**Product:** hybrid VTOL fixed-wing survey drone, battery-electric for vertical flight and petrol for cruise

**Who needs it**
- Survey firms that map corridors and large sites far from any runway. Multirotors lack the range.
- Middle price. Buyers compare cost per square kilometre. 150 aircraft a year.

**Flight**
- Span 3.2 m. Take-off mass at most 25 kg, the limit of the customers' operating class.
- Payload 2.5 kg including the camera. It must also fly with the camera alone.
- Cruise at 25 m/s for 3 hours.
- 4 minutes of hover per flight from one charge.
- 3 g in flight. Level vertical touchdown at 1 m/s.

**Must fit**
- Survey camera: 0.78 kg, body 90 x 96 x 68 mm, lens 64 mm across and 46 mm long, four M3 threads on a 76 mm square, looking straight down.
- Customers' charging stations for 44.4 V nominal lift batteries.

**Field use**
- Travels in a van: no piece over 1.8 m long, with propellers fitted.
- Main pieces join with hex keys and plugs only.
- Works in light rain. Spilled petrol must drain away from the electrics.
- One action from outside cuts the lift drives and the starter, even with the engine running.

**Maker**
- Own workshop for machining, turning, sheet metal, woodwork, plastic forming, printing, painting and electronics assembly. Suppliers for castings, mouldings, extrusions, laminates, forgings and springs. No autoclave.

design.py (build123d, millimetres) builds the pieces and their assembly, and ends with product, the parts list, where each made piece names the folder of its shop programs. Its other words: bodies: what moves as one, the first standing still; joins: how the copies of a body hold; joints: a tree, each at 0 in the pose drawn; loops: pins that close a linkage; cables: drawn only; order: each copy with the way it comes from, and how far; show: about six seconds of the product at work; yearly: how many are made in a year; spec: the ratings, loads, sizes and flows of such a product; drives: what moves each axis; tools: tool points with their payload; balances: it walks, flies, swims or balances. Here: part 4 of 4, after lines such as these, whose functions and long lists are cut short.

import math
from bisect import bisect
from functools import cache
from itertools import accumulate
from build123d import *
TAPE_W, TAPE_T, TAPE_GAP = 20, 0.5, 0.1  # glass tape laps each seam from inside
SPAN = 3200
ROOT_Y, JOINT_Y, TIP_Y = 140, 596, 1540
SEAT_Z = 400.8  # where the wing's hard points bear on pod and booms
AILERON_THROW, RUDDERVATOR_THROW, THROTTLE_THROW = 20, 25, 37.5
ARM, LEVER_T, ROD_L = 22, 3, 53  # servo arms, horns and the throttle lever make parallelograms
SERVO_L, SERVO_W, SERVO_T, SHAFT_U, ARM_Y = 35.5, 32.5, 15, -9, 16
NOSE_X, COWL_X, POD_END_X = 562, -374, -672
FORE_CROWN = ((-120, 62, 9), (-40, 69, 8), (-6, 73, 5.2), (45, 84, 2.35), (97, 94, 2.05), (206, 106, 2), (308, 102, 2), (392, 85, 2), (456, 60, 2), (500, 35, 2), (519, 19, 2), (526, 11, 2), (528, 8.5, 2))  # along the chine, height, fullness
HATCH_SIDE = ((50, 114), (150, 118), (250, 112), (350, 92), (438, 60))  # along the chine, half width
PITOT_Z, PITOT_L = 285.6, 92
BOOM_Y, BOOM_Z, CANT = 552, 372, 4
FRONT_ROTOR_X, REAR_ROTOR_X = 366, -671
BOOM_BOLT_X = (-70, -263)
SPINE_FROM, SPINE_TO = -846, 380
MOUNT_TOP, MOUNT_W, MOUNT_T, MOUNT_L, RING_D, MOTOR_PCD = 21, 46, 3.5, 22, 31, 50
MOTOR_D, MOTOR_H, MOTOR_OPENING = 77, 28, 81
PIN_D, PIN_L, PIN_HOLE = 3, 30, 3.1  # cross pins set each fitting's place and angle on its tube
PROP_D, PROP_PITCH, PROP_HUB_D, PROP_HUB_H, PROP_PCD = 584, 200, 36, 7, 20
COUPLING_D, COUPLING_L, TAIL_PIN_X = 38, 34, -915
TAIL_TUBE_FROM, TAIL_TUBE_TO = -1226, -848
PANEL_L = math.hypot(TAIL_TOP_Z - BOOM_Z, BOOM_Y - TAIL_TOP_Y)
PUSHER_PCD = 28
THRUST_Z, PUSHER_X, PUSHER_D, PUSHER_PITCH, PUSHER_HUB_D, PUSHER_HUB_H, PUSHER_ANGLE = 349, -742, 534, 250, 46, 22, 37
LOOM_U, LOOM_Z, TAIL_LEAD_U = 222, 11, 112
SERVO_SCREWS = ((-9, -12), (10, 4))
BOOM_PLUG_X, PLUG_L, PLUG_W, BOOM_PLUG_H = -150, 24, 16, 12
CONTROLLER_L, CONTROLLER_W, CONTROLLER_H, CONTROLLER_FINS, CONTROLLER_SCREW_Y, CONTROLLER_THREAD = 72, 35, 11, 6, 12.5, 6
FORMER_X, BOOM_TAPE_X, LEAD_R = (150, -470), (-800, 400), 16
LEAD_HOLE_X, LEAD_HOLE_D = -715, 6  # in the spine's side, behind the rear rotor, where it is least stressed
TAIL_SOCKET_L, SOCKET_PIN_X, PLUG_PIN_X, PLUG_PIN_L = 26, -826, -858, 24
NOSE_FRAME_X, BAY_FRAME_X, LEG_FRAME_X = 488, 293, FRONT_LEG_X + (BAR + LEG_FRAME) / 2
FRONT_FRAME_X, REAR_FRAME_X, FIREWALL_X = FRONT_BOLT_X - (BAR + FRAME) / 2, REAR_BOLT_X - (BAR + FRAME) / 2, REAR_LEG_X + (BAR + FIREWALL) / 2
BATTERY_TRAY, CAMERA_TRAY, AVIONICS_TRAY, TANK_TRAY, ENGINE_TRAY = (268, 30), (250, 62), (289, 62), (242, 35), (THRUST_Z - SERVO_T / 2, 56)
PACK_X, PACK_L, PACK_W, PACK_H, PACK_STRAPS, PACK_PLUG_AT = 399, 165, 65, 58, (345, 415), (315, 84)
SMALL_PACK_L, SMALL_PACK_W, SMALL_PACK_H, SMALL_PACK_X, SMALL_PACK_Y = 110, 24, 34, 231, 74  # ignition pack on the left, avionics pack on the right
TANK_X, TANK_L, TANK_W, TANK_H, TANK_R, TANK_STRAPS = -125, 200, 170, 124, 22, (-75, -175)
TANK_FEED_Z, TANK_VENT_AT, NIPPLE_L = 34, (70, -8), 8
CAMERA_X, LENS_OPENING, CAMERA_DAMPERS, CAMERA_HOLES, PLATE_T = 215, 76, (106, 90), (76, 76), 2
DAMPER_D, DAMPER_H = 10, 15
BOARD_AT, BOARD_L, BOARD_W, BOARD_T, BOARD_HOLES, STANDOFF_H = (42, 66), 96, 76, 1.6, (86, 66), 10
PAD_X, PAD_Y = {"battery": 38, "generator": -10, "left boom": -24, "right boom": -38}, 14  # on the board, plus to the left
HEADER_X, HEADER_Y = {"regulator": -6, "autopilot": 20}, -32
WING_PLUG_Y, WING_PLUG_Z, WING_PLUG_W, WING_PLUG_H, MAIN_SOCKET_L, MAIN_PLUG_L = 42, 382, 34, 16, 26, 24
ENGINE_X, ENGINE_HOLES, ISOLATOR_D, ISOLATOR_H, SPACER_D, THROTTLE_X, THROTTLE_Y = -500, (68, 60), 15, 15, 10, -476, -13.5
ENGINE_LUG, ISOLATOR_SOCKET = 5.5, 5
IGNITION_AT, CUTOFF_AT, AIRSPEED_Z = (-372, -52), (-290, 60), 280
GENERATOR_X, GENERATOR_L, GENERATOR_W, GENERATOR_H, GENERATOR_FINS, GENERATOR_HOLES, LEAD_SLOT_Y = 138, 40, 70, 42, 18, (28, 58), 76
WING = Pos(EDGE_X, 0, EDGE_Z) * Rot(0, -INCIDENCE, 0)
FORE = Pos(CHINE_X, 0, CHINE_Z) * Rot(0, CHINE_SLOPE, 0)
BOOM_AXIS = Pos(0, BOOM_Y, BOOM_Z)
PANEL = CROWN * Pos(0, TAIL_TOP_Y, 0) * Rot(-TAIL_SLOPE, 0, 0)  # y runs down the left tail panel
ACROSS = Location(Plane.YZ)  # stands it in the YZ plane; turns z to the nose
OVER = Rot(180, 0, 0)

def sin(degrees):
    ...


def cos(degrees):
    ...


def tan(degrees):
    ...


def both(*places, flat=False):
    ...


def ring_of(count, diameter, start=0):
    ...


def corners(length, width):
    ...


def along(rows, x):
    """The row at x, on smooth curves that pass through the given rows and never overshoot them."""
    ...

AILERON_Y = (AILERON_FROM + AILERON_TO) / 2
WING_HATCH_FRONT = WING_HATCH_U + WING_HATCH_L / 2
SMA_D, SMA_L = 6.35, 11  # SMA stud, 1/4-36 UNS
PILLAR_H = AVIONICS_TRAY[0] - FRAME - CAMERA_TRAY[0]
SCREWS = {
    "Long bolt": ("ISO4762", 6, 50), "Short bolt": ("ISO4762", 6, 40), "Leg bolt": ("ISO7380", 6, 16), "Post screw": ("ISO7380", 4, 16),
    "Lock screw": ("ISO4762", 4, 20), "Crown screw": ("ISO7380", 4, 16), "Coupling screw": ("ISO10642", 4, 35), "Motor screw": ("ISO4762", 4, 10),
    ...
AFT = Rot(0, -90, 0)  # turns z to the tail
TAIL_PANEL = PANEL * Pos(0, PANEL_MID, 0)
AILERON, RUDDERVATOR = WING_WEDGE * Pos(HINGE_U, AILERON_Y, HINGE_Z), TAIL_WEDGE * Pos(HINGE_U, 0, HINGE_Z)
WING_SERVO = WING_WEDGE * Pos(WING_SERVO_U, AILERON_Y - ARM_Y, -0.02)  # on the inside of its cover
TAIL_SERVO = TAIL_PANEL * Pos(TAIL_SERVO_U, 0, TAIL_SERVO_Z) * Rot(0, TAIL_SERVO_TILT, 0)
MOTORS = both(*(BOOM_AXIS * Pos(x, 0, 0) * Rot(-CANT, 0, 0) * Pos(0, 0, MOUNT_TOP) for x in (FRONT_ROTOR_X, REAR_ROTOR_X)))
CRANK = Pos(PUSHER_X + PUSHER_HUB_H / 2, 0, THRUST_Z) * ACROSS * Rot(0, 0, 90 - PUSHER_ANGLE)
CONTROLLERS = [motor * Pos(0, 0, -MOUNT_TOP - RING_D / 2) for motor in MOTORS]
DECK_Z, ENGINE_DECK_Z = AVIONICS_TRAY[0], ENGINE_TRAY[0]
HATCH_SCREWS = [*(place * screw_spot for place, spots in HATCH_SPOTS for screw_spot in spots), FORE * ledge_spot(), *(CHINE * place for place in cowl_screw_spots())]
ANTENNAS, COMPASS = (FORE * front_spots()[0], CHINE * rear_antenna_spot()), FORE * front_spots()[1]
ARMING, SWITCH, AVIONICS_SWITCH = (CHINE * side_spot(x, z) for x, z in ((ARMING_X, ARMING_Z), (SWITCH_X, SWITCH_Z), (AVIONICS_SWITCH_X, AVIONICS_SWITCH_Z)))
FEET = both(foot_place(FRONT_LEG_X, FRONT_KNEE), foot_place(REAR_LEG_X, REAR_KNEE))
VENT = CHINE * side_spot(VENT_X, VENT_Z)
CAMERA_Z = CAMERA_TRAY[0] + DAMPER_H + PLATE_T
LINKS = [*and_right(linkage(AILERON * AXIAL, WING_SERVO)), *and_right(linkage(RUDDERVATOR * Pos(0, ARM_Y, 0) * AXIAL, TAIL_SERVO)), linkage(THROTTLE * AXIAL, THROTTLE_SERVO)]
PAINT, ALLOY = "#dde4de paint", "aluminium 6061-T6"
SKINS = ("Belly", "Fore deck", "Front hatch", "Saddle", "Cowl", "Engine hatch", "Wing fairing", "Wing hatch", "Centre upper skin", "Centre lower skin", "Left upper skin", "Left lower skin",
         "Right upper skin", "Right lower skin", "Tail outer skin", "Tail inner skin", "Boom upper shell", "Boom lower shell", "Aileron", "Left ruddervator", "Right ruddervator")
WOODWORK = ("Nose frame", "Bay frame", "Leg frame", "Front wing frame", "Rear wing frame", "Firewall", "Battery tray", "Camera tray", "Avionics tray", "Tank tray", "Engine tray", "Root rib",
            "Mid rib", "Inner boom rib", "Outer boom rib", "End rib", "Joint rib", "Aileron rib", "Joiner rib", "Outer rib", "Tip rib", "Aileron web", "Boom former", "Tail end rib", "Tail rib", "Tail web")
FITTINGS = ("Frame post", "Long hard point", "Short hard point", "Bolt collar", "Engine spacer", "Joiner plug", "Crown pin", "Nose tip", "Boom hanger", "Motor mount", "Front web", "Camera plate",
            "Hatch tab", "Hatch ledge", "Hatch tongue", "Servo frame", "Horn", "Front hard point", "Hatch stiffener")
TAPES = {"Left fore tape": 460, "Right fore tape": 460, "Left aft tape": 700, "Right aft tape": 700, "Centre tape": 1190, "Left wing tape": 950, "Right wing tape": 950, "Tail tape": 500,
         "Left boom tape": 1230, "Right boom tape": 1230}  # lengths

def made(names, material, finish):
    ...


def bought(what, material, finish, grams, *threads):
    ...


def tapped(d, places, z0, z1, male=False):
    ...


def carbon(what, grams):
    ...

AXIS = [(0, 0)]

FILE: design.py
LIFT_MOTOR = "brushless outrunner motor 77 x 28, 170 rpm/V, 44.4 V 2000 W"
ENGINE = "35 cc two-stroke petrol engine, 3 kW, with silencer, Hall sensor and 44.4 V 500 W starter motor-generator"
CARBURETTOR = "diaphragm carburettor, 14 mm throttle valve"
SERVO = "digital wing servo 7.4 V 20 W, steel gears 300:1, 2.2 N m, magnetic angle sensor"
HINGE = "pinned aluminium hinge, 30 wide, with holes for bonding"
PIECES = {
    **made(SKINS, "PC", PAINT), **made(WOODWORK, "plywood", "birch"), **made(FITTINGS, ALLOY, "aluminium"),
    **made(("Left crown", "Right crown", "Left foot", "Right foot"), "ASA", PAINT), **made(["Hatch catch"], "ASA", "white plastic"),
    **made(("Front bow", "Rear bow"), "aluminium 7075-T6", PAINT), **made(["Servo cover"], ALLOY, PAINT),
    **made(("Tail coupling", "Propeller plate"), ALLOY, "black anodised aluminium"), **made(["Power board"], "FR4", "green plastic"),
    **made(("Front lip", "Wing lip"), "PC", PAINT), **made(["Air scoop"], "aluminium 5052-H32", "dark grey paint"), **made(["Heat shield"], "aluminium 5052-H32", "aluminium"),
    **{name: bought(f"glass fibre seam tape {TAPE_W} x {TAPE_T} with epoxy, {length} long", "glass fibre", "white plastic", round(0.018 * length)) for name, length in TAPES.items()},
    **{name: {"bought": f"{kind} M{d}x{length}"} for name, (kind, d, length) in SCREWS.items()},
    "Isolator nut": {"bought": "ISO7040 M5"}, "Isolator washer": {"bought": "ISO7089 M5"}, "Cross pin": {"bought": f"ISO2338 {PIN_D}x{PIN_L}"}, "Plug pin": {"bought": f"ISO2338 {PIN_D}x{PLUG_PIN_L}"},
    "Antenna nut": bought("SMA jam nut 1/4-36 UNS", "brass C360", "brass", 0.5, tapped(SMA_D, AXIS, 0, 2)), "Post washer": bought("large washer ISO 7093, 4.3 x 12 x 1", "steel", "zinc steel", 0.8),
    "Front spar": carbon("tube 20 x 16", 198),
    "Spar tube": carbon("tube 28 x 25, wound on a ground mandrel", 230), "Joiner": carbon("tube 25 x 21, ground", 127), "Tip spar": carbon("tube 12 x 10", 36), "Wing dowel": carbon("rod 8", 25),
    "Tail spar": carbon("tube 12 x 10", 28), "Boom spine": carbon("tube 25 x 23, ground", 143), "Tail tube": carbon("tube 25 x 23, ground", 44),
    "Pitot": bought("pitot-static tube 4 x 116", "stainless steel 304", "stainless steel", 8),
    "Rubber foot": bought("rubber skid shoe for a 28 x 6 leg", "rubber", "black rubber", 12),
    "Lift stator": bought(LIFT_MOTOR, ALLOY, "black anodised aluminium", 50, tapped(4, ring_of(4, MOTOR_PCD, 45), 0, 7)),
    "Lift winding": bought(LIFT_MOTOR, "copper", "copper", 175), "Lift bearing": bought(LIFT_MOTOR, "bearing steel 100Cr6", "steel", 7),
    "Lift bell": bought(LIFT_MOTOR, "steel", "black anodised aluminium", 150, tapped(3, ring_of(4, PROP_PCD, 45), MOTOR_H, MOTOR_H - 8)),
    "CW propeller": carbon("propeller 23 x 8 inch, clockwise", 62), "CCW propeller": carbon("propeller 23 x 8 inch, anticlockwise", 62),
    "Controller": bought("sealed brushless motor controller 44.4 V 80 A with heat sink, capacitors, current limit and CAN", ALLOY, "black anodised aluminium", 90),
    # Engine, carburettor, ignition, mounts and pusher weigh 2 kg together, an estimate.
    "Engine": bought(ENGINE, "aluminium A380", "dark grey paint", 1100, tapped(4, [Pos(0, 0, z) * ACROSS for z in (20, -20)], 0, -10)),
    "Crankshaft": bought(ENGINE, "steel", "black anodised aluminium", 480, tapped(5, ring_of(4, PUSHER_PCD, 45), 0, 12)),
    "Pusher": bought("laminated beech pusher propeller 21 x 10 inch", "beech", "beech", 125),
    "Pusher washer": bought("propeller washer 42 x 4, four holes on 28", ALLOY, "black anodised aluminium", 13),
    "Carburettor": bought(CARBURETTOR, "aluminium A380", "aluminium", 70), "Throttle": bought(CARBURETTOR, "brass C360", "brass", 7, tapped(3, [(ARM, 0)], LEVER_T / 2, -LEVER_T / 2)),
    "Isolator": bought("anti-vibration mount 15 x 15, 55 Shore A, M5 stud and M5 socket", "steel", "black rubber", 9, tapped(5, AXIS, ISOLATOR_H, ISOLATOR_H - ISOLATOR_SOCKET), tapped(5, AXIS, 0, -15, True)),
    "Damper": bought("anti-vibration mount 10 x 15, two M3 sockets", "steel", "black rubber", 3, tapped(3, AXIS, 0, 4.5), tapped(3, AXIS, DAMPER_H, DAMPER_H - 4.5)),
    "Gel damper": bought("silicone gel anti-vibration mount 10 x 15, 1 N/mm, two M3 sockets", "steel", "black rubber", 3, tapped(3, AXIS, 0, 4.5), tapped(3, AXIS, DAMPER_H, DAMPER_H - 4.5)),
    "Standoff": bought("hexagon spacer M3 x 10, tapped through", "brass C360", "brass", 2, tapped(3, AXIS, 0, STANDOFF_H)),
    "Pillar": bought("hexagon spacer M3 x 35, tapped both ends", ALLOY, "aluminium", 2, tapped(3, AXIS, 0, 8), tapped(3, AXIS, PILLAR_H, PILLAR_H - 8)),
    "Servo case": bought(SERVO, ALLOY, "black anodised aluminium", 42, tapped(2.5, SERVO_SCREWS, -SERVO_T / 2, SERVO_T / 2)),
    "Servo arm": bought(SERVO, ALLOY, "aluminium", 5, tapped(3, [(ARM, 0)], LEVER_T / 2, -LEVER_T / 2)),
    "Push rod": bought("M3 push rod with two eyes, 53 between centres", "steel", "steel", 5), "Throttle rod": bought("M2 push rod with two nylon ball links, 53 between centres", "PA6", "black plastic", 3),
    "Link pin": bought("shoulder screw 4 x 4.3, M3", "steel", "steel", 1, tapped(3, AXIS, 0, -LEVER_T, True)),
    "Hinge leaf": bought(HINGE, ALLOY, "aluminium", 1), "Hinge flap": bought(HINGE, ALLOY, "aluminium", 0.8),
    "Lift pack": bought("lithium polymer battery pack 22.2 V 10 Ah 25C with protection and thermistor", "lithium polymer", "blue plastic", 1350),
    "Small pack": bought("lithium polymer battery pack 7.4 V 4 Ah with protection and thermistor", "lithium polymer", "blue plastic", 185),
    "Pack strap": bought("hook-and-loop strap 20 wide", "fabric", "black fabric", 10), "Small strap": bought("hook-and-loop strap 20 wide", "fabric", "black fabric", 4),
    "Tank strap": bought("hook-and-loop strap 20 wide", "fabric", "black fabric", 14),
    "Tank": bought("petrol tank 4 L with filler cap, weighted pick-up and filter", "HDPE", "white plastic", 260),
    "Camera": bought("survey camera 42 megapixel with 35 mm lens, 7.4 V 8 W", ALLOY, "black plastic", 780, tapped(3, corners(*CAMERA_HOLES), 0, 8)),
    "Autopilot": bought("autopilot with three inertial sensors and barometer, 5 V 4 W, two 5 V inputs and a separate 7.4 V servo bus", ALLOY, "orange plastic", 85),
    "Satellite receiver": bought("dual-antenna satellite receiver 5 V 1 W", ALLOY, "dark grey plastic", 40), "Radio": bought("telemetry radio 5 V 4 W with built-in antenna", ALLOY, "dark grey plastic", 35),
    "Regulator": bought("servo regulator 44.4 V to 7.4 V, 10 A, 25 A surge", ALLOY, "aluminium", 45), "Control receiver": bought("control receiver 5 V 0.3 W", "ABS", "black plastic", 12),
    "Airspeed sensor": bought("differential pressure sensor 5 V 0.1 W", "ABS", "black plastic", 8), "Compass": bought("compass module 5 V 0.1 W", "ABS", "white plastic", 25),
    "Ignition": bought("electronic ignition 7.4 V 5 W", ALLOY, "aluminium", 120), "Ignition cutoff": bought("optically isolated ignition cut-off switch 7.4 V 3 A", "ABS", "black plastic", 12),
    "Generator controller": bought("sealed starter-generator controller 44.4 V 500 W with heat sink and CAN", ALLOY, "black anodised aluminium", 210, tapped(3, corners(*GENERATOR_HOLES), 0, -6)),
    "Backup supply": bought("dual-input supply module: priority changeover at 6.7 V, 7.4 V 25 A, regulator 5 V 3 A, remote on-off input", ALLOY, "aluminium", 40),
    "Avionics switch": bought("sealed push switch 12 V 1 A", "PA6", "black plastic", 6),
    "Antenna": bought("helical satellite antenna, SMA stud", "ABS", "black plastic", 22, tapped(SMA_D, AXIS, 0, -SMA_L, True)),
    "Arming plug": bought("two-pole anti-spark arming plug switch, 60 V: one pole with a 200 A fuse, one for 20 A", "PA6", "red plastic", 35), "Ignition switch": bought("sealed ignition switch 12 V 5 A", "PA6", "black plastic", 8),
    "Wing socket": bought("keyed connector socket, 4 x 120 A and 12 signal contacts", "PA6", "yellow plastic", 30), "Wing plug": bought("keyed latching connector plug, 4 x 120 A and 12 signal contacts", "PA6", "yellow plastic", 28),
    "Pack socket": bought("keyed connector socket, 2 x 150 A, 250 A peak", "PA6", "yellow plastic", 22), "Pack plug": bought("keyed connector plug, 2 x 150 A, 250 A peak", "PA6", "yellow plastic", 20),
    "Grommet": bought("silicone grommet, 12 bore, for a 16 hole in a 6 wall", "silicone", "black rubber", 1), "Tank vent": bought("fuel tank vent with rollover valve, for 3 bore hose", ALLOY, "aluminium", 4),
    "Bulkhead grommet": bought("grommet, 12 bore, for a 16 hole in a 4 wall", "rubber NBR", "black rubber", 1), "Lead bush": bought("cable bush, 4 bore, for a 6 hole", "ABS", "black plastic", 0.1),
    "Boom socket": bought("keyed connector socket, 2 x 120 A and 6 signal contacts", "PA6", "yellow plastic", 10), "Boom plug": bought("keyed latching connector plug, 2 x 120 A and 6 signal contacts", "PA6", "yellow plastic", 12),
    "Panel socket": bought("keyed round connector socket, 3 x 7 A", "PA6", "black plastic", 5), "Panel plug": bought("keyed round connector plug, 3 x 7 A", "PA6", "black plastic", 5),
    "Tail socket": bought("keyed tube connector socket, 3 x 7 A", "PA6", "black plastic", 8), "Tail plug": bought("keyed tube connector plug, 3 x 7 A", "PA6", "black plastic", 8),
}


# ================================================================ bodies, joints and drives
def of(piece, unit=0, each=1):
    """The copies of a piece that belong to one side, rotor or linkage."""
    return [f"{piece}-{each * unit + k + 1}" for k in range(each)]


def nos(piece, first, last=None):
    return [f"{piece}-{k}" for k in range(first, (last or first) + 1)]


def point(place):
    return [*place.position]


def way_of(place, local=(0, 0, 1)):
    return [*((place * Pos(*local)).position - place.position)]


SIDES = ("Left", "Right")
ROTOR_NAMES = ("front left rotor", "rear left rotor", "front right rotor", "rear right rotor")
PROPELLERS = ("CW propeller-1", "CCW propeller-1", "CCW propeller-2", "CW propeller-2")
SURFACE_NAMES = ("left aileron", "right aileron", "left ruddervator", "right ruddervator", "throttle")
SURFACES = ("Aileron-1", "Aileron-2", "Left ruddervator-1", "Right ruddervator-1")
HINGE_NUMBERS = ((1, 3), (4, 6), (7, 9), (10, 12))
THROWS = (AILERON_THROW, AILERON_THROW, RUDDERVATOR_THROW, RUDDERVATOR_THROW, THROTTLE_THROW)
BODIES = {"frame": ["Belly-1"], "pusher": ["Crankshaft-1", "Pusher-1", "Pusher washer-1", *of("Pusher bolt", 0, 4)]}
JOINTS = [{"name": "pusher", "type": "hinge", "on": "frame", "moves": "pusher", "at": point(CRANK), "axis": [1, 0, 0]}]
DRIVES = [{"joint": "pusher", "by": ["Engine-1", "Crankshaft-1"], "rated": 3, "peak": 3.6, "speed": 8000 * 6, "brake": False}]
LOOPS = []
for k, name in enumerate(ROTOR_NAMES):
    BODIES[name] = [*of("Lift bell", k), PROPELLERS[k], *of("Propeller plate", k), *of("Propeller screw", k, 4)]
    JOINTS.append({"name": name, "type": "hinge", "on": "frame", "moves": name, "at": point(MOTORS[k]), "axis": way_of(MOTORS[k])})
    DRIVES.append({"joint": name, "by": of("Lift stator", k) + of("Lift bell", k), "rated": 2, "peak": 2.9, "speed": 5600 * 6, "brake": False})
for k, (name, link, throw) in enumerate(zip(SURFACE_NAMES, LINKS, THROWS)):
    arm_pin, lever_pin = of("Link pin", k, 2)
    axis = way_of(link["lever"])
    BODIES[name] = [SURFACES[k], *of("Horn", k), *nos("Hinge flap", *HINGE_NUMBERS[k]), lever_pin] if k < 4 else ["Throttle-1", lever_pin]
    BODIES[f"{name} arm"], BODIES[f"{name} rod"] = [*of("Servo arm", k), arm_pin], of("Push rod", k) if k < 4 else ["Throttle rod-1"]
    JOINTS += [{"name": name, "type": "hinge", "on": "frame", "moves": name, "at": point(link["lever"]), "axis": axis, "range": [-throw, throw]},
               {"name": f"{name} arm", "type": "hinge", "on": "frame", "moves": f"{name} arm", "at": point(link["arm"]), "axis": axis},
               {"name": f"{name} rod", "type": "hinge", "on": f"{name} arm", "moves": f"{name} rod", "at": point(link["arm pin"]), "axis": axis}]
    LOOPS.append({"between": [f"{name} rod", name], "at": point(link["lever pin"]), "axis": axis})
    DRIVES.append({"joint": name, "by": of("Servo case", k) + of("Servo arm", k), "rated": 1.5, "peak": 2.2, "speed": 400, "brake": False})


# ================================================================ joins
# Screws in metal threads have a nylon locking patch, which is neither drawn nor listed as a join
def glued(firsts, seconds):
    return [[a, b, "glue"] for a in firsts for b in seconds]


FRAMES = [f"{name}-1" for name in WOODWORK[:6]]
TRAYS = [f"{name}-1" for name in WOODWORK[6:11]]
SPAR_RIBS = [*nos("Root rib", 1, 4), *(copy for name in ("Mid rib", "Inner boom rib", "Outer boom rib") for copy in nos(name, 1, 2))]
CENTRE_RIBS = [*SPAR_RIBS, *nos("End rib", 1, 2)]
FORE_TAPES, AFT_TAPES = ([f"{side} {name} tape-1" for side in SIDES] for name in ("fore", "aft"))
JOINS = [
    *glued(["Belly-1"], [*FRAMES, "Fore deck-1", "Saddle-1", "Nose tip-1", "Arming plug-1", "Ignition switch-1", "Avionics switch-1", "Tank vent-1"]),
    *(join for k, tray in enumerate(TRAYS) if tray != "Avionics tray-1" for join in glued([tray], FRAMES[k:k + 2])),
    *glued(FORE_TAPES, ["Belly-1", "Fore deck-1", "Leg frame-1"]), *glued(AFT_TAPES, ["Belly-1", "Saddle-1", "Front wing frame-1"]), *(join for k in (0, 1) for join in glued([AFT_TAPES[k]], of("Hatch tab", 4 + k, 2))),
    *glued(["Saddle-1"], FRAMES[3:5]), *glued(["Cowl-1"], nos("Hatch tab", 3, 6)), *glued(["Fore deck-1"], ["Leg frame-1", "Front lip-1"]), *glued(["Front lip-1"], [*nos("Hatch tab", 7, 8), "Hatch ledge-1"]),
    *glued(["Front hatch-1"], ["Hatch tongue-1", "Compass-1"]), *glued(["Nose tip-1"], ["Pitot-1"]),
    *glued(["Front bow-1"], ["Rubber foot-1", "Rubber foot-3"]), *glued(["Rear bow-1"], ["Rubber foot-2", "Rubber foot-4"]),
    # These boxes sit on double-sided foam tape and can be peeled off
    *glued(["Avionics tray-1"], ["Satellite receiver-1", "Radio-1", "Regulator-1", "Control receiver-1"]), *glued(["Nose frame-1"], ["Airspeed sensor-1"]),
    *glued(["Engine tray-1"], ["Ignition-1", "Ignition cutoff-1"]), *glued(["Camera tray-1"], ["Backup supply-1"]),
    *glued(["Front wing frame-1"], ["Wing socket-1"]), *glued(["Battery tray-1"], nos("Pack socket", 1, 2)), *([grommet, "Firewall-1", "snap"] for grommet in nos("Grommet", 1, 4)),
    *([grommet, "Front wing frame-1", "snap"] for grommet in nos("Bulkhead grommet", 1, 3)),
    # These plugs are held by their sprung contacts and pull out by hand; the latches of wing and boom plugs are not drawn
    ["Wing plug-1", "Wing socket-1", "press"], *([f"{name} plug-{k}", f"{name} socket-{k}", "press"] for name in ("Pack", "Boom") for k in (1, 2)),
    # The straps are drawn tight and closed on their own hook-and-loop faces
    *([strap, load, "tie"] for straps, loads in ((nos("Pack strap", 1, 2), [*nos("Lift pack", 1, 2), "Battery tray-1"]), (nos("Tank strap", 1, 2), ["Tank-1", "Tank tray-1"]),
                                                 (["Small strap-1"], ["Small pack-1", "Camera tray-1"]), (["Small strap-2"], ["Small pack-2", "Camera tray-1"])) for strap in straps for load in loads),
    *glued(["Spar tube-1", "Centre upper skin-1", "Centre lower skin-1"], CENTRE_RIBS),
    *glued(["Centre upper skin-1"], ["Centre lower skin-1", "Wing fairing-1", *nos("Hatch catch", 1, 2), "Wing lip-1"]), *glued(["Centre tape-1"], ["Centre upper skin-1", "Centre lower skin-1"]),
    *glued(["Wing lip-1"], nos("Hatch tab", 1, 2)), *glued(["Wing hatch-1"], nos("Hatch stiffener", 1, 2)),
    *glued(["Front spar-1"], SPAR_RIBS), *glued(nos("Front web", 1, 2), nos("Root rib", 1, 4)), *glued(["Right crown-1"], ["Crown pin-1"]),
]
for k, side in enumerate(SIDES):
    panel_skins, tail_skins, boom_shells = [f"{side} upper skin-1", f"{side} lower skin-1"], of("Tail outer skin", k) + of("Tail inner skin", k), of("Boom upper shell", k) + of("Boom lower shell", k)
    panel_ribs = [copy for name in ("Joint rib", "Aileron rib", "Joiner rib", "Outer rib", "Tip rib") for copy in of(name, k)]
    tail_ends = [f"{side} crown-1", f"{side} foot-1"]
    JOINS += [
        *glued(of("Root rib", k, 2), of("Long hard point", k)), *glued(of("End rib", k), of("Panel socket", k)),
        *glued(of("Inner boom rib", k) + of("Outer boom rib", k), of("Long hard point", 2 + k) + of("Short hard point", k) + of("Boom socket", k)),
        *glued(panel_skins, [*panel_ribs, *of("Aileron web", k), f"{side} wing tape-1"]), [*panel_skins, "glue"], *glued(panel_skins[1:], of("Servo frame", k)),
        *glued(of("Joiner", k), panel_ribs[:3] + of("Joiner plug", k)), *glued(of("Tip spar", k), panel_ribs[1:]), *glued(of("Wing dowel", k), panel_ribs[:2]), *glued(of("Panel plug", k), panel_ribs[:1]),
        *glued(of("Aileron web", k), panel_ribs[2:4] + nos("Hinge leaf", *HINGE_NUMBERS[k])),
        *glued(of("Boom spine", k), of("Boom former", k, 2) + of("Boom hanger", k, 2) + of("Motor mount", k, 2) + of("Tail socket", k) + of("Tail coupling", k) + of("Lead bush", k)),
        *([pin, fitting, "glue"] for pin, fitting in zip(of("Cross pin", k, 5), of("Motor mount", k, 2) + of("Boom hanger", k, 2) + of("Tail coupling", k))),
        *glued(boom_shells, of("Boom former", k, 2) + of("Tail coupling", k)), [*boom_shells, "glue"], *glued(of("Left boom tape", k) + of("Right boom tape", k), boom_shells + of("Boom former", k, 2)),
        *glued(of("Tail tube", k), of("Tail plug", k) + tail_ends[1:]), *glued(of("Tail plug", k), of("Plug pin", k)), *glued(of("Tail spar", k), tail_ends + of("Tail rib", k, 2)),
        *([end, rib, "glue"] for end, rib in zip(tail_ends, of("Tail end rib", k, 2))), *glued(tail_skins, of("Tail end rib", k, 2) + of("Tail rib", k, 2) + of("Tail web", k) + of("Tail tape", k)), [*tail_skins, "glue"],
        *glued(tail_skins[1:], of("Servo frame", 2 + k)), *glued(of("Tail web", k), of("Tail rib", k, 2) + nos("Hinge leaf", *HINGE_NUMBERS[2 + k])),
    ]
for k, surface in enumerate(SURFACES):
    JOINS += glued([surface], of("Horn", k) + nos("Hinge flap", *HINGE_NUMBERS[k]))


# ================================================================ cables
RED, BLACK, GREY, HOSE = "red rubber", "black rubber", "grey rubber", "clear"


def lead(d, finish, *points):
    """A cable along straight runs from point to point, with bends of three and a half diameters' radius."""
    points = [Vector(p) for p in points]
    runs = [b - a for a, b in zip(points, points[1:])]
    backs = [0, *(3.5 * d * tan(a.get_angle(b) / 2) for a, b in zip(runs, runs[1:])), 0]
    through = []
    for k, run in enumerate(runs):
        unit, share = run.normalized(), min(1, 0.95 * run.length / (backs[k] + backs[k + 1] or 1))
        through += [["frame", [*(p + unit * s * share)], [*unit]] for p, s in ((points[k], backs[k]), (points[k + 1], -backs[k + 1]))]
    return {"d": d, "finish": finish, "through": through}


def carried(place, *points):
    return [(place * Pos(*p)).position for p in points]


def pad(name, way, z):
    """The first two points of a lead that rises from one of the power board's pads."""
    x, y = BOARD_AT[0] + PAD_X[name], BOARD_AT[1] + way * PAD_Y
    return (x, y, DECK_Z + STANDOFF_H + BOARD_T), (x, y, z)


def header(name, z):
    x, y = BOARD_AT[0] + HEADER_X[name], BOARD_AT[1] + HEADER_Y
    return (x, y, DECK_Z + STANDOFF_H + BOARD_T), (x, y, z)


def port(x, y, z):
    """The last two points of a lead that drops into the autopilot."""
    return (x, y, z), (x, y, DECK_Z + DAMPER_H + 17)


def controller_lead(end, k):
    """From the boom's plug in a slack loop, down round the spine and along its underside to the front (1) or rear (-1) controller; k counts three leads side by side."""
    hanger, former, rotor = (pair[end < 0] for pair in (BOOM_BOLT_X, FORMER_X, (FRONT_ROTOR_X, REAR_ROTOR_X)))
    start, stop = BOOM_PLUG_X + 20 * end, hanger - 12 * end

    def round_spine(x, radius, angle):
        return x, end * radius * cos(angle + 9.5 * k), radius * sin(angle + 9.5 * k)

    loop = [(BOOM_PLUG_X - end * x, end * y, z + 2.7 * k) for x, y, z in ((PLUG_L / 2, -6, 22), (52, -9, 17.5), (52, 15.5, 17.5), (10, 15.5, 17.5))]
    descent = [round_spine(start + (stop - start) * n / 3, LEAD_R + 1.5, -30 * n) for n in range(4)]
    run = [round_spine(x, radius, -90) for x, radius in ((hanger + 20 * end, LEAD_R + 1.5), (former - 70 * end, LEAD_R), (rotor - 80 * end, LEAD_R))]
    return [*carried(BOOM_AXIS, *loop, *descent, *run), *carried(CONTROLLERS[end < 0], *((-end * (CONTROLLER_L / 2 + x), 2.7 * end * k, -2.5) for x in (12, 0)))]


def side_leads(way):
    """Everything in one half of the wing, its boom and its half of the tail, as (d, finish, points) on the left."""
    plug_x, socket_z = FRONT_FRAME_X - 30, SEAT_Z + 11
    row = WING_PLUG_Z + 4 * way
    leads = []
    for d, finish, y, x in ((4, RED, 54, -157), (4, BLACK, 48, -152.5), (3, GREY, 36, -144.5)):
        leads.append((d, finish, [(plug_x, way * y, row), (-95, way * y, row), (x, way * y + 12, 426), (x, BOOM_Y + 6, 426), (x, BOOM_Y + 6, socket_z)]))
    leads.append((2.5, GREY, [(plug_x, way * 30, row), (-95, way * 30, row), (-148.5, way * 30 + 12, 419), (-148.5, JOINT_Y - 18, 419)]))
    leads.append((2.5, GREY, carried(WING, (LOOM_U, JOINT_Y + 16.5, LOOM_Z), (LOOM_U, 630, LOOM_Z), (214, 660, 26.5), (170, 700, 26.5), (112, 800, 9), (116, 1020, 9), (122, 1100, 4), (122, AILERON_Y - ARM_Y - 20, 4))))
    for end, controller in zip((1, -1), CONTROLLERS):
        leads += [(d, finish, controller_lead(end, k)) for d, finish, k in ((3, RED, 1), (3, BLACK, -1), (2, GREY, 0))]
        leads += [(3, BLACK, carried(controller, (x, -CONTROLLER_W / 2, -2.5), (x, -30, -2.5), (x, -30, RING_D / 2 + MOUNT_TOP))) for x in (-8, 0, 8)]
    leads.append((2.5, GREY, carried(BOOM_AXIS, (BOOM_PLUG_X - PLUG_L / 2, 4, 25), (-180, -11, 25), (-210, 11, 25), (-228, -8, 23), (-244, 15.5, 20), (-285, 15.5, 20), (-340, 0, LEAD_R), (-600, 0, LEAD_R),
                                     (-645, 22, 6), (LEAD_HOLE_X, 24, 0), (LEAD_HOLE_X, 0, 0), (SPINE_FROM + TAIL_SOCKET_L, 0, 0))))
    leads.append((2.5, GREY, [(TAIL_TUBE_TO - 16, BOOM_Y + 6, BOOM_Z), (TAIL_PIN_X - 20, BOOM_Y + 6, BOOM_Z), *carried(PANEL, (TAIL_LEAD_U, PANEL_L, 0)), *carried(TAIL_PANEL, (TAIL_LEAD_U, 55, 0), (124, 30, -3), (124, 12.5, -3))]))
    return [lead(d, finish, *(Vector(x, way * y, z) for x, y, z in points)) for d, finish, points in leads]


PACK_TOP, SOCKET_END = BATTERY_TRAY[0] + PACK_H, FRONT_FRAME_X + 20
PACK_SOCKET_END, PACK_PLUG_TOP = PACK_PLUG_AT[0] - WING_PLUG_W / 2 + 1, BATTERY_TRAY[0] + MAIN_SOCKET_L + MAIN_PLUG_L
SMALL_PACK_END, BACKUP_TOP = SMALL_PACK_X - SMALL_PACK_L / 2, CAMERA_TRAY[0] + 14
VENT_X0, VENT_Y0, VENT_Z0 = TANK_X + TANK_VENT_AT[0], TANK_VENT_AT[1], TANK_TRAY[0] + TANK_H + NIPPLE_L


def generator_port(x):
    """The first three points of a lead from the generator's controller, up through the camera tray."""
    return (x, GENERATOR_W / 2, 228), (x, LEAD_SLOT_Y, 228), (x, LEAD_SLOT_Y, 262)


CABLES = [
    # The lift current runs out and back side by side all the way, so that its field cancels at the compass.
    *(lead(6, finish, (x + 11, way * 40, PACK_TOP), (x + 11, way * 40, 349), (x, way * PACK_PLUG_AT[1], 349), (x, way * PACK_PLUG_AT[1], PACK_PLUG_TOP))
      for way, finish, x in ((1, RED, 318.2), (1, BLACK, 311.8), (-1, RED, 311.8), (-1, BLACK, 318.2))),
    lead(6, BLACK, (PACK_SOCKET_END, 81, 289), (277, 81, 289), (277, -81, 289), (PACK_SOCKET_END, -81, 289)),
    lead(6, RED, (PACK_SOCKET_END, 87.5, 289), (255, 90, 295), *carried(ARMING, (4.5, 3.5, -44), (4.5, 3.5, -22))),
    lead(6, RED, *carried(ARMING, (-4.5, 3.5, -22), (-4.5, 3.5, -44)), (150, 88, 335), *pad("battery", 1, 335)[::-1]),
    lead(6, BLACK, (PACK_SOCKET_END, -87.5, 289), (270.5, -87.5, 289), (270.5, 84, 292), (215, 86, 308), (150, 81.5, 335), (125, 78, 335), *pad("battery", -1, 335)[::-1]),
    *(lead(4, finish, *pad(name, way, 322), (x, y, 345), (x, y, z), (SOCKET_END, y, z))
      for name, x, z in (("left boom", 56, WING_PLUG_Z + 4), ("right boom", 48, WING_PLUG_Z - 4)) for finish, way, y in ((RED, 1, 54), (BLACK, -1, 48))),
    lead(4, GREY, *port(15, 12, 352)[::-1], (50, 32, 358), (50, 32, WING_PLUG_Z + 4), (SOCKET_END, 32, WING_PLUG_Z)),
    lead(3, RED, *generator_port(134), (150, 98, 312), *carried(ARMING, (3, -5.5, -44), (3, -5.5, -22))),
    lead(3, RED, *carried(ARMING, (-3, -5.5, -22), (-3, -5.5, -35)), (150, 94, 344), (90, 80, 344), *pad("generator", 1, 344)[::-1]),
    lead(3, BLACK, *generator_port(130), (130, 64, 344), (90, 68, 344), *pad("generator", -1, 338)[::-1]),
    lead(2.5, GREY, *generator_port(153), (158, 74, 304), (140, 3, 348), *port(75, 3, 348)),
    lead(5, BLACK, *generator_port(144), (140, 110, 300), (130, 106, 372), (-40, 104, 372), (-200, 90, 371), (-262, 90, 371), (-310, 90, 371), (-400, 62, 360), (-455, 62, 360), (-560, 42, 356), (-660, 33, 351), (-660, 17, 349)),
    lead(3, GREY, *header("autopilot", 338), *port(72, 13, 338)),
    lead(3, RED, *header("regulator", 358), (58, -46, 358), (58, -46, DECK_Z + 16)),
    lead(3, RED, (80, -46, DECK_Z + 16), (80, -46, 325), (130, -14, 325), (130, -14, BACKUP_TOP)),
    *(lead(3, finish, (SMALL_PACK_END, y, 275), (166, y, 275), (x, -55, 286), (x, -16, 286), (x, -16, BACKUP_TOP)) for finish, x, y in ((RED, 140, -77), (BLACK, 144, -73))),
    lead(2.5, GREY, *carried(AVIONICS_SWITCH, (0, 0, -14), (0, 0, -40)), (144, 50, 286), (144, 16, 286), (144, 16, BACKUP_TOP)),
    lead(3, RED, (134, -8, BACKUP_TOP), (134, -8, 336), *port(74, -17, 336)),
    lead(2.5, GREY, (134, -2, BACKUP_TOP), (134, -2, 340), *port(75, -5, 340)),
    lead(2.5, GREY, (30, -38, DECK_Z + 14), (30, -38, 334), *port(12, -17, 334)),
    lead(2.5, GREY, (30, -84, DECK_Z + 14), (30, -84, 346), *port(18, -12, 346)),
    lead(2.5, GREY, (72, -84, DECK_Z + 10), (72, -84, 347), *port(65, -10, 347)),
    lead(3, GREY, (CAMERA_X - 45, 12, 325), (125, 12, 325), (105, 9, 338), *port(76, 8, 338)),
    lead(2.5, GREY, (NOSE_FRAME_X + 8, 0, AIRSPEED_Z + 9), (NOSE_FRAME_X + 8, 0, 338), (230, 0, 362), *port(66, 3, 360)),
    # The leads to both hatches lie in slack loops, long enough to lay a hatch aside.
    lead(2.5, GREY, *carried(COMPASS, (0, 0, -5), (0, 0, -32)), (370, 10, 385), (370, 36, 378), (230, 30, 372), *port(66, 9, 368)),
    lead(2.5, BLACK, *carried(ANTENNAS[0], (0, 0, -SMA_L), (0, 0, -40)), (280, -30, 396), (280, -62, 384), (110, -52, 372), (6, -52, 352), (6, -52, DECK_Z + 14)),
    lead(2.5, BLACK, *carried(ANTENNAS[1], (0, 0, -SMA_L), (0, 0, -21)), (-412, 0, 398), (-400, 55, 390), (-376, 55, 390), (-376, -45, 390), (-352, -45, 390), (-352, 45, 388), (-328, 45, 388),
         (-328, -65, 385), (-260, -65, 381), (2, -65, 381), (2, -58, DECK_Z + 14)),
    lead(2.5, GREY, *port(11, -5, 354)[::-1], (14, -71, 360), (14, -71, 381), (-326, -71, 381), (-355, 5, 378), (-372, 5, THRUST_Z), (-396.5, 5, THRUST_Z)),
    lead(2.5, GREY, *port(11, 4, 340)[::-1], (10, 81, 352), (10, 81, 373), (-252, 81, 373), (-280, 60, 373), (-280, 60, ENGINE_DECK_Z + 10)),
    lead(2.5, RED, (SMALL_PACK_END, 68, 275), (166, 68, 275), (166, 72, 378), (100, 84, 378), (-262, 84, 378), (-280, 84, 352), *carried(SWITCH, (3, 0, -32), (3, 0, -18))),
    lead(2.5, RED, *carried(SWITCH, (-3, 0, -18), (-3, 0, -30)), (-290, 84, 347), (-290, 71, 347)),
    lead(2.5, RED, (-302, 49, 347), (-302, -45, 352), (-341, -45, 352)),
    lead(2.5, BLACK, (SMALL_PACK_END, 65, 275), (166, 65, 275), (166, 69, 378), (100, 81, 378), (-256, 81, 378), (-318, -58, 356), (-341, -58, 356)),
    lead(5, BLACK, (-403, -63, 358), (-468, -63, 358), (-542, -50, 335), (-542, -50, 216), (-542, -9, 216)),
    lead(2.5, GREY, (-403, -59, 362), (-455, -59, 362), (-560, -42, 358), (-612, -36, 354), (-612, -18, 350)),
    *(lead(3, HOSE, (NOSE_X - 24, way, PITOT_Z), (526, 5 * way, PITOT_Z), (514, 5 * way, AIRSPEED_Z), (NOSE_FRAME_X + 14, 5 * way, AIRSPEED_Z)) for way in (1, -1)),
    lead(5, HOSE, (-233, 0, 276), (-300, 0, 276), (-370, -14, 318), (-405, -14, 318), (-424, 0, 318), (-470, 0, 318), (-470, 0, THRUST_Z - 14)),
    # The vent's hose leaves the tank's roof at the front, and rises 27 over it before it falls to the belly.
    lead(5, HOSE, (VENT_X0, VENT_Y0, VENT_Z0), *((x, VENT_Y0, z) for x, z in ((VENT_X0, 393), (-170, 393), (-215, 375), (-275, 375), (-275, 310))), *carried(VENT, (0, 0, -45), (0, 0, -14))),
    *side_leads(1), *side_leads(-1),
]

# ================================================================ order of assembly
UP, DOWN, AHEAD, ASTERN, LEFT, RIGHT = [0, 0, 1], [0, 0, -1], [1, 0, 0], [-1, 0, 0], [0, 1, 0], [0, -1, 0]
WING_UP, WING_DOWN = way_of(WING), way_of(WING * OVER)


def put(names, way=None, travel=40, **more):
    names = [names] if isinstance(names, str) else names
    return {"put": [name if name[0] == "@" or name[-1].isdigit() else f"{name}-1" for name in names], **({"from": way, "travel": travel} if way else {}), **more}


def built(name, steps, way=None, travel=40, **more):
    return [{"group": name, "steps": steps}, put(f"@{name}", way, travel, **more)]


def frame_steps(frame, first, last, way):
    return [put(frame), put(nos("Frame post", first, last), way), *(put(nos(name, 2 * first - 1, 2 * last), [-v for v in way]) for name in ("Post washer", "Post screw"))]


def control_steps(k):
    """Hinges, control surface, servo and rod."""
    link, name = LINKS[k], SURFACE_NAMES[k]
    right = k % 2
    hinge, servo = (both(place)[right] for place in ((AILERON, WING_SERVO) if k < 2 else (RUDDERVATOR, TAIL_SERVO)))
    aft, down, outward = way_of(hinge * AFT), way_of(servo * OVER), way_of(link["rod"])
    first, last = HINGE_NUMBERS[k]
    return [*(put(nos("Hinge leaf", n) + nos("Hinge flap", n), aft, 80) for n in range(first, last + 1)),
            *built(name, [put(SURFACES[k]), put(of("Horn", k), way_of(hinge * OVER))], aft, 80),
            *built(f"{name} servo", [put(of("Servo case", k) + of("Servo arm", k)), put(of("Servo cover", k), down), put(of("Servo screw", k, 2), down)], down),
            put(of("Cover screw", k, 4), down), put(of("Push rod", k), down), put(of("Link pin", k, 2), outward, 15)]


def centre_steps(k, out):
    return [put(of("Long hard point", k), out, 500), put(of("Root rib", k, 2)[1], out, 500), put(of("Mid rib", k), out, 300), put(of("Inner boom rib", k), out, 80),
            put(of("Long hard point", 2 + k) + of("Short hard point", k) + of("Boom socket", k), out, 80), put(of("Outer boom rib", k), out, 60), put(of("End rib", k), out), put(of("Panel socket", k), out)]


def panel_steps(k, out, inward):
    side = SIDES[k]
    return [put(of("Joiner", k)), put(of("Joiner plug", k), inward, 200), put(of("Joint rib", k), out, 450), put(of("Aileron rib", k), out, 250), put(of("Joiner rib", k), out),
            put(of("Tip spar", k), out, 250), put(of("Outer rib", k), out, 300), put(of("Tip rib", k), out), put(of("Wing dowel", k) + of("Panel plug", k), inward, 400), put(of("Aileron web", k), ASTERN, 80),
            *built(f"{side.lower()} panel floor", [put(f"{side} lower skin"), put(of("Servo frame", k), UP), put(f"{side} wing tape", WING_UP)], WING_DOWN, 60), put(f"{side} upper skin", WING_UP, 60), *control_steps(k)]


def boom_steps(k):
    front, rear = of("Motor mount", k, 2)
    steps = [put(of("Boom spine", k)), put(of("Boom hanger", k, 2) + of("Boom former", k, 2), AHEAD, 900), put(front, AHEAD), put(rear, ASTERN, 200), put(of("Tail socket", k), ASTERN),
             put(of("Tail coupling", k), ASTERN, 60), put(of("Cross pin", k, 5), LEFT), put(of("Lead bush", k), (LEFT, RIGHT)[k]), put(of("Left boom tape", k), LEFT), put(of("Right boom tape", k), RIGHT),
             put(of("Boom lower shell", k), DOWN, 60), put(of("Boom upper shell", k), UP, 60)]
    for n in (2 * k, 2 * k + 1):
        down = way_of(MOTORS[n] * OVER)
        steps += [put(of("Lift stator", n) + of("Lift winding", n) + of("Lift bearing", n, 2) + of("Lift bell", n), way_of(MOTORS[n])), put(of("Motor screw", n, 4), down, 60),
                  put(of("Controller", n), down), put(of("Controller screw", n, 2), down)]
    return steps


def tail_steps(k):
    side, panel = SIDES[k], both(TAIL_PANEL)[k]
    along_panel, (top_rib, foot_rib) = way_of(panel, (0, 1 - 2 * k, 0)), of("Tail end rib", k, 2)
    foot = [put(f"{side} foot"), put(foot_rib, [-v for v in along_panel], 60), put(of("Tail tube", k), AHEAD, 100), put(of("Tail plug", k), AHEAD), put(of("Plug pin", k), LEFT)]
    return [put(f"{side} crown"), put(top_rib, along_panel, 60), put(of("Tail spar", k), along_panel, 80), put(of("Tail rib", k, 2), along_panel, 350), *built(f"{side.lower()} tail foot", foot, along_panel, 60),
            put(of("Tail web", k), way_of(panel * AFT), 80), *built(f"{side.lower()} tail floor", [put(of("Tail inner skin", k)), put(of("Servo frame", 2 + k) + of("Tail tape", k), way_of(panel))], way_of(panel * OVER)),
            put(of("Tail outer skin", k), way_of(panel)), *control_steps(2 + k)]


def antenna_steps(k):
    return [put(of("Antenna", k), way_of(ANTENNAS[k])), put(of("Antenna nut", k), way_of(ANTENNAS[k] * OVER), 100)]


ENGINE_STEPS = [put(["Engine", "Crankshaft"]), put(["Carburettor", "Throttle"], AHEAD), put(nos("Carburettor screw", 1, 2), AHEAD, 60), put("Throttle rod", RIGHT, 60), put("Link pin-10", RIGHT, 60)]
REAR_FRAME_STEPS = [
    *frame_steps("Firewall", 6, 7, ASTERN), put(nos("Grommet", 1, 4), AHEAD), put("Heat shield", ASTERN), put(nos("Shield screw", 1, 4), ASTERN),
    put(nos("Isolator", 1, 4), ASTERN), put(nos("Isolator washer", 1, 4), AHEAD), put(nos("Isolator nut", 1, 4), AHEAD), put(nos("Engine spacer", 1, 4), ASTERN),
    *built("engine", ENGINE_STEPS, ASTERN, 110), put(nos("Engine bolt", 1, 4), ASTERN, 70),
    *built("engine deck", [put("Engine tray"), put(["Servo case-5", "Servo arm-5"], UP), put(nos("Throttle servo screw", 1, 2), DOWN), put(["Ignition", "Ignition cutoff"], UP)], AHEAD),
    put("Link pin-9", RIGHT, 15), *built("rear wing frame", frame_steps("Rear wing frame", 2, 3, AHEAD), AHEAD),
    *built("tank", [put("Tank tray"), put("Tank", UP), put(nos("Tank strap", 1, 2), in_place="wound")], AHEAD),
    *built("front wing frame", [*frame_steps("Front wing frame", 1, 1, AHEAD), put(["Wing socket", *nos("Bulkhead grommet", 1, 3)], AHEAD)], AHEAD),
    *(step for k, (out, inward) in enumerate(((LEFT, RIGHT), (RIGHT, LEFT))) for step in built(f"{SIDES[k].lower()} cowl seat", [put(AFT_TAPES[k]), put(of("Hatch tab", 4 + k, 2), inward)], out)),
]
AVIONICS_STEPS = [put("Avionics tray"), put([*nos("Gel damper", 1, 4), *nos("Standoff", 1, 4), "Satellite receiver", "Radio", "Regulator", "Control receiver"], UP), put(nos("Tray screw", 5, 12), DOWN),
                  put(["Autopilot", "Power board"], UP), put(nos("Deck screw", 5, 12), UP)]
FRONT_FRAME_STEPS = [
    *frame_steps("Leg frame", 4, 5, ASTERN),
    *built("camera deck", [put("Camera tray"), put([*nos("Damper", 1, 4), *nos("Pillar", 1, 2), "Backup supply"], UP), put(nos("Tray screw", 1, 4) + nos("Tray screw", 13, 14), DOWN),
                           put("Generator controller", DOWN), put(nos("Tray screw", 17, 20), UP),
                           *built("camera", [put("Camera"), put("Camera plate", DOWN, 60), put(nos("Deck screw", 13, 16), DOWN)], UP, 90), put(nos("Deck screw", 1, 4), UP)], AHEAD),
    put("Bay frame", AHEAD), put("Battery tray", AHEAD), put(nos("Pack socket", 1, 2), UP), put("Nose frame", AHEAD), put("Airspeed sensor", AHEAD), put(FORE_TAPES[0], LEFT), put(FORE_TAPES[1], RIGHT),
]

CENTRE_WING_STEPS = [
    put("Spar tube"), put("Root rib-1", LEFT, 500), put("Front spar", LEFT, 700),
    *built("front beam", [put("Front hard point"), put("Front web-1", AHEAD), put("Front web-2", ASTERN), put(nos("Web screw", 1, 2), AHEAD), put(nos("Web screw", 3, 4), ASTERN)], RIGHT),
    put("Root rib-3", RIGHT, 500), *centre_steps(0, LEFT), *centre_steps(1, RIGHT), *built("centre floor", [put("Centre lower skin"), put("Centre tape", WING_UP)], DOWN, 60),
    *built("centre top", [put("Centre upper skin"), put("Wing lip", DOWN), put(nos("Hatch tab", 1, 2), DOWN), put([*nos("Hatch catch", 1, 2), "Wing fairing"], UP)], UP, 60),
]
HATCH_FRONT = point(FORE * Pos(HATCH_SIDE[-1][0], 0, along(FORE_CROWN, HATCH_SIDE[-1][0])[0]))
ORDER = [
    put("Belly"), *built("rear frames", REAR_FRAME_STEPS, UP, 260), *built("front frames", FRONT_FRAME_STEPS, UP, 260), put("Arming plug", way_of(ARMING)), put("Ignition switch", way_of(SWITCH)),
    put("Avionics switch", way_of(AVIONICS_SWITCH)), put("Tank vent", way_of(VENT)), put("Saddle", UP, 60),
    *built("fore deck", [put("Fore deck"), put("Front lip", way_of(FORE * OVER), 100), put([*nos("Hatch tab", 7, 8), "Hatch ledge"], DOWN, 100), put("Hatch screw-9", way_of(HATCH_SCREWS[8]))], UP, 160),
    *built("cowl", [put("Cowl"), put(nos("Hatch tab", 3, 6), DOWN, 80)], UP, 80), *(put(of("Hatch screw", k), way_of(HATCH_SCREWS[k])) for k in range(9, 13)),
    *built("avionics deck", AVIONICS_STEPS, path=[[6, 0, 0], [0, 0, 4], [36, 0, 0], [0, 0, 49], [101, 0, 0], [0, 0, 150]]), put(nos("Tray screw", 15, 16), UP, 200),
    put("Nose tip", AHEAD), put("Pitot", AHEAD), put(["Front bow", "Rear bow"], DOWN), put("Air scoop", DOWN, 110), put(nos("Leg bolt", 1, 4), DOWN),
    *(put(nos("Rubber foot", k + 1), way_of(place * OVER)) for k, place in enumerate(FEET)),
    *built("centre wing", CENTRE_WING_STEPS, turn={"at": [11, 0, 434], "axis": LEFT, "angle": 4.5}, path=[[-45, 0, 4], [0, 0, 120]]),
    put(nos("Bolt collar", 1, 7), UP), put(nos("Long bolt", 1, 3), UP, 60), put("Wing plug", path=[[-90, 0, 0], [0, 0, 100]]),
    put(nos("Boom plug", 1, 2), DOWN), *built("left boom", boom_steps(0), DOWN, 100), *built("right boom", boom_steps(1), DOWN, 100), put(nos("Long bolt", 4, 5) + nos("Short bolt", 1, 2), UP, 60),
    *built("tail", [*built("right tail", tail_steps(1)), put("Crown pin", LEFT, 60), *built("left tail", tail_steps(0), LEFT, 70), put("Crown screw", UP)], ASTERN, 110), put(nos("Coupling screw", 1, 2), UP),
    *built("left panel", panel_steps(0, LEFT, RIGHT), LEFT, 200), *built("right panel", panel_steps(1, RIGHT, LEFT), RIGHT, 200), put(nos("Lock screw", 1, 2), WING_UP),
    put(nos("Small pack", 1, 2), UP, 240), put(nos("Lift pack", 1, 2), path=[[-20, 0, 0], [0, 0, 17], [-25, 0, 0], [0, 0, 200]]), put(nos("Small strap", 1, 2) + nos("Pack strap", 1, 2), in_place="wound"), put(nos("Pack plug", 1, 2), UP, 160),
    *built("front hatch", [put("Front hatch"), put(["Hatch tongue"], DOWN, 100), put("Compass", way_of(COMPASS)), *antenna_steps(0)], turn={"at": HATCH_FRONT, "axis": LEFT, "angle": 1}, path=[[-20, 0, 14], [0, 0, 120]]),
    *built("engine hatch", [put("Engine hatch"), *antenna_steps(1)], UP),
    *built("wing hatch", [put("Wing hatch"), put(nos("Hatch stiffener", 1, 2), DOWN)], turn={"at": point(WING * Pos(WING_HATCH_FRONT, 0, 31)), "axis": LEFT, "angle": 1}, path=[[-16, 0, 0.3], [0, 0, 60]]),
    *(put(of("Hatch screw", k), way_of(place)) for k, place in enumerate(HATCH_SCREWS[:8])),
    *(step for k, motor in enumerate(MOTORS) for step in (put(PROPELLERS[k], way_of(motor)), put(of("Propeller plate", k), way_of(motor)), put(of("Propeller screw", k, 4), way_of(motor)))),
    put("Pusher", ASTERN), put("Pusher washer", ASTERN), put(nos("Pusher bolt", 1, 4), ASTERN),
]


def rotors_at(turns):
    """Diagonal rotors turn the same way."""
    return {name: hand * 360 * turns for name, hand in zip(ROTOR_NAMES, (-1, 1, 1, -1))}


def stick(roll, pitch, yaw):
    return {"left aileron": roll * AILERON_THROW, "right aileron": -roll * AILERON_THROW, "left ruddervator": (pitch + yaw) * RUDDERVATOR_THROW, "right ruddervator": (pitch - yaw) * RUDDERVATOR_THROW}


product = {
    "name": "Hybrid VTOL survey drone, 3.2 m span",
    "yearly": 150,
    "pieces": PIECES,
    "bodies": BODIES,
    "joins": JOINS,
    "joints": JOINTS,
    "loops": LOOPS,
    "drives": DRIVES,
    # The rated payload includes the camera.
    "tools": [{"on": "Camera-1", "at": [CAMERA_X, 0, CAMERA_Z], "payload_kg": 2.5}],
    "balances": True,
    # Lift rail: 44.4 V from two 6-cell packs in series, 88 A in hover and 180 A peak, by 6 AWG leads through a plug for each pack and the arming plug's fused pole to the power board.
    #   The starter-generator charges this rail with up to 11 A: from its controller through the arming plug's second pole to a 20 A fuse on the board.
    #   Pulling the arming plug thus parts the board from both sources: it cuts all four lift drives, and the starter, whether the engine runs or not.
    #   From the board 10 AWG pairs (90 A peak) pass the wing plug and a boom plug to each boom, and 12 AWG pairs (45 A peak) run on to the 80 A controller under each motor.
    #   Each controller feeds its motor by three 12 AWG phase leads (52 A peak), senses its angle by back-EMF and brakes it; there is no encoder or friction brake.
    #   CAN leads join the autopilot to these four and to the generator's controller (start, charge, shed load); all five report their current. Power leads have ETFE insulation.
    # Servo rail: 7.4 V, 10 A (25 A surge). The backup supply takes it from the regulator on the lift rail, and from the avionics pack only if that fails; the avionics switch turns the pack's input on.
    #   From there it feeds the autopilot's servo bus. It and the autopilot's pulses reach the aileron servos through the wing and panel plugs, the ruddervator servos through
    #   the wing, boom and tail plugs, the throttle servo and the camera directly, by three-core 20 AWG leads (2.7 A peak each).
    # Avionics rail: 5 V, 3 A, into the autopilot's two inputs: one from the power board's converter, one from the backup supply's own 5 V regulator. The autopilot passes it to
    #   satellite receiver, radio, control receiver, compass and airspeed sensor, each by one lead with its data. Two coaxial leads join the antennas to the satellite receiver.
    # Ignition rail: 7.4 V, 0.7 A from its own pack, by a lead through the ignition switch and the cut-off, which opens if the autopilot's signal is lost,
    #   to the ignition, and a second lead back; from there one lead runs to the spark plug and one to the Hall sensor.
    # Hoses: two from the pitot to the airspeed sensor, the feed from the tank to the carburettor, and the tank's vent line to the belly. The carburettor pumps its own fuel.
    # Servo, signal, switch, coaxial, regulator and generator phase leads have two or more cores in one sheath, and are drawn as one cable each;
    #   their small plugs, and the bullet plugs at the controllers and in the power board's heavy leads, are not drawn
    "cables": CABLES,
    "order": ORDER,
    "show": [
        {"move": {**stick(1, 1, 0), "throttle": -THROTTLE_THROW}, "seconds": 0.6},
        {"move": stick(-1, -1, 0), "seconds": 0.6},
        {"move": {**rotors_at(5), **stick(0, 0, 0), "pusher": 720}, "seconds": 2, "steady": True},
        {"move": {**rotors_at(8), **stick(0, -0.5, 0), "pusher": 2160, "throttle": THROTTLE_THROW}, "seconds": 1.4, "steady": True},
        {"move": {**stick(1, 0, 1), "pusher": 3240}, "seconds": 0.8, "steady": True},
        {"move": {**stick(0, 0, 0), "pusher": 4320, "throttle": 0}, "seconds": 0.8, "steady": True},
    ],
    "spec": {"grams": 19800, "size": [None, SPAN, None], "volts": 44.4},
}
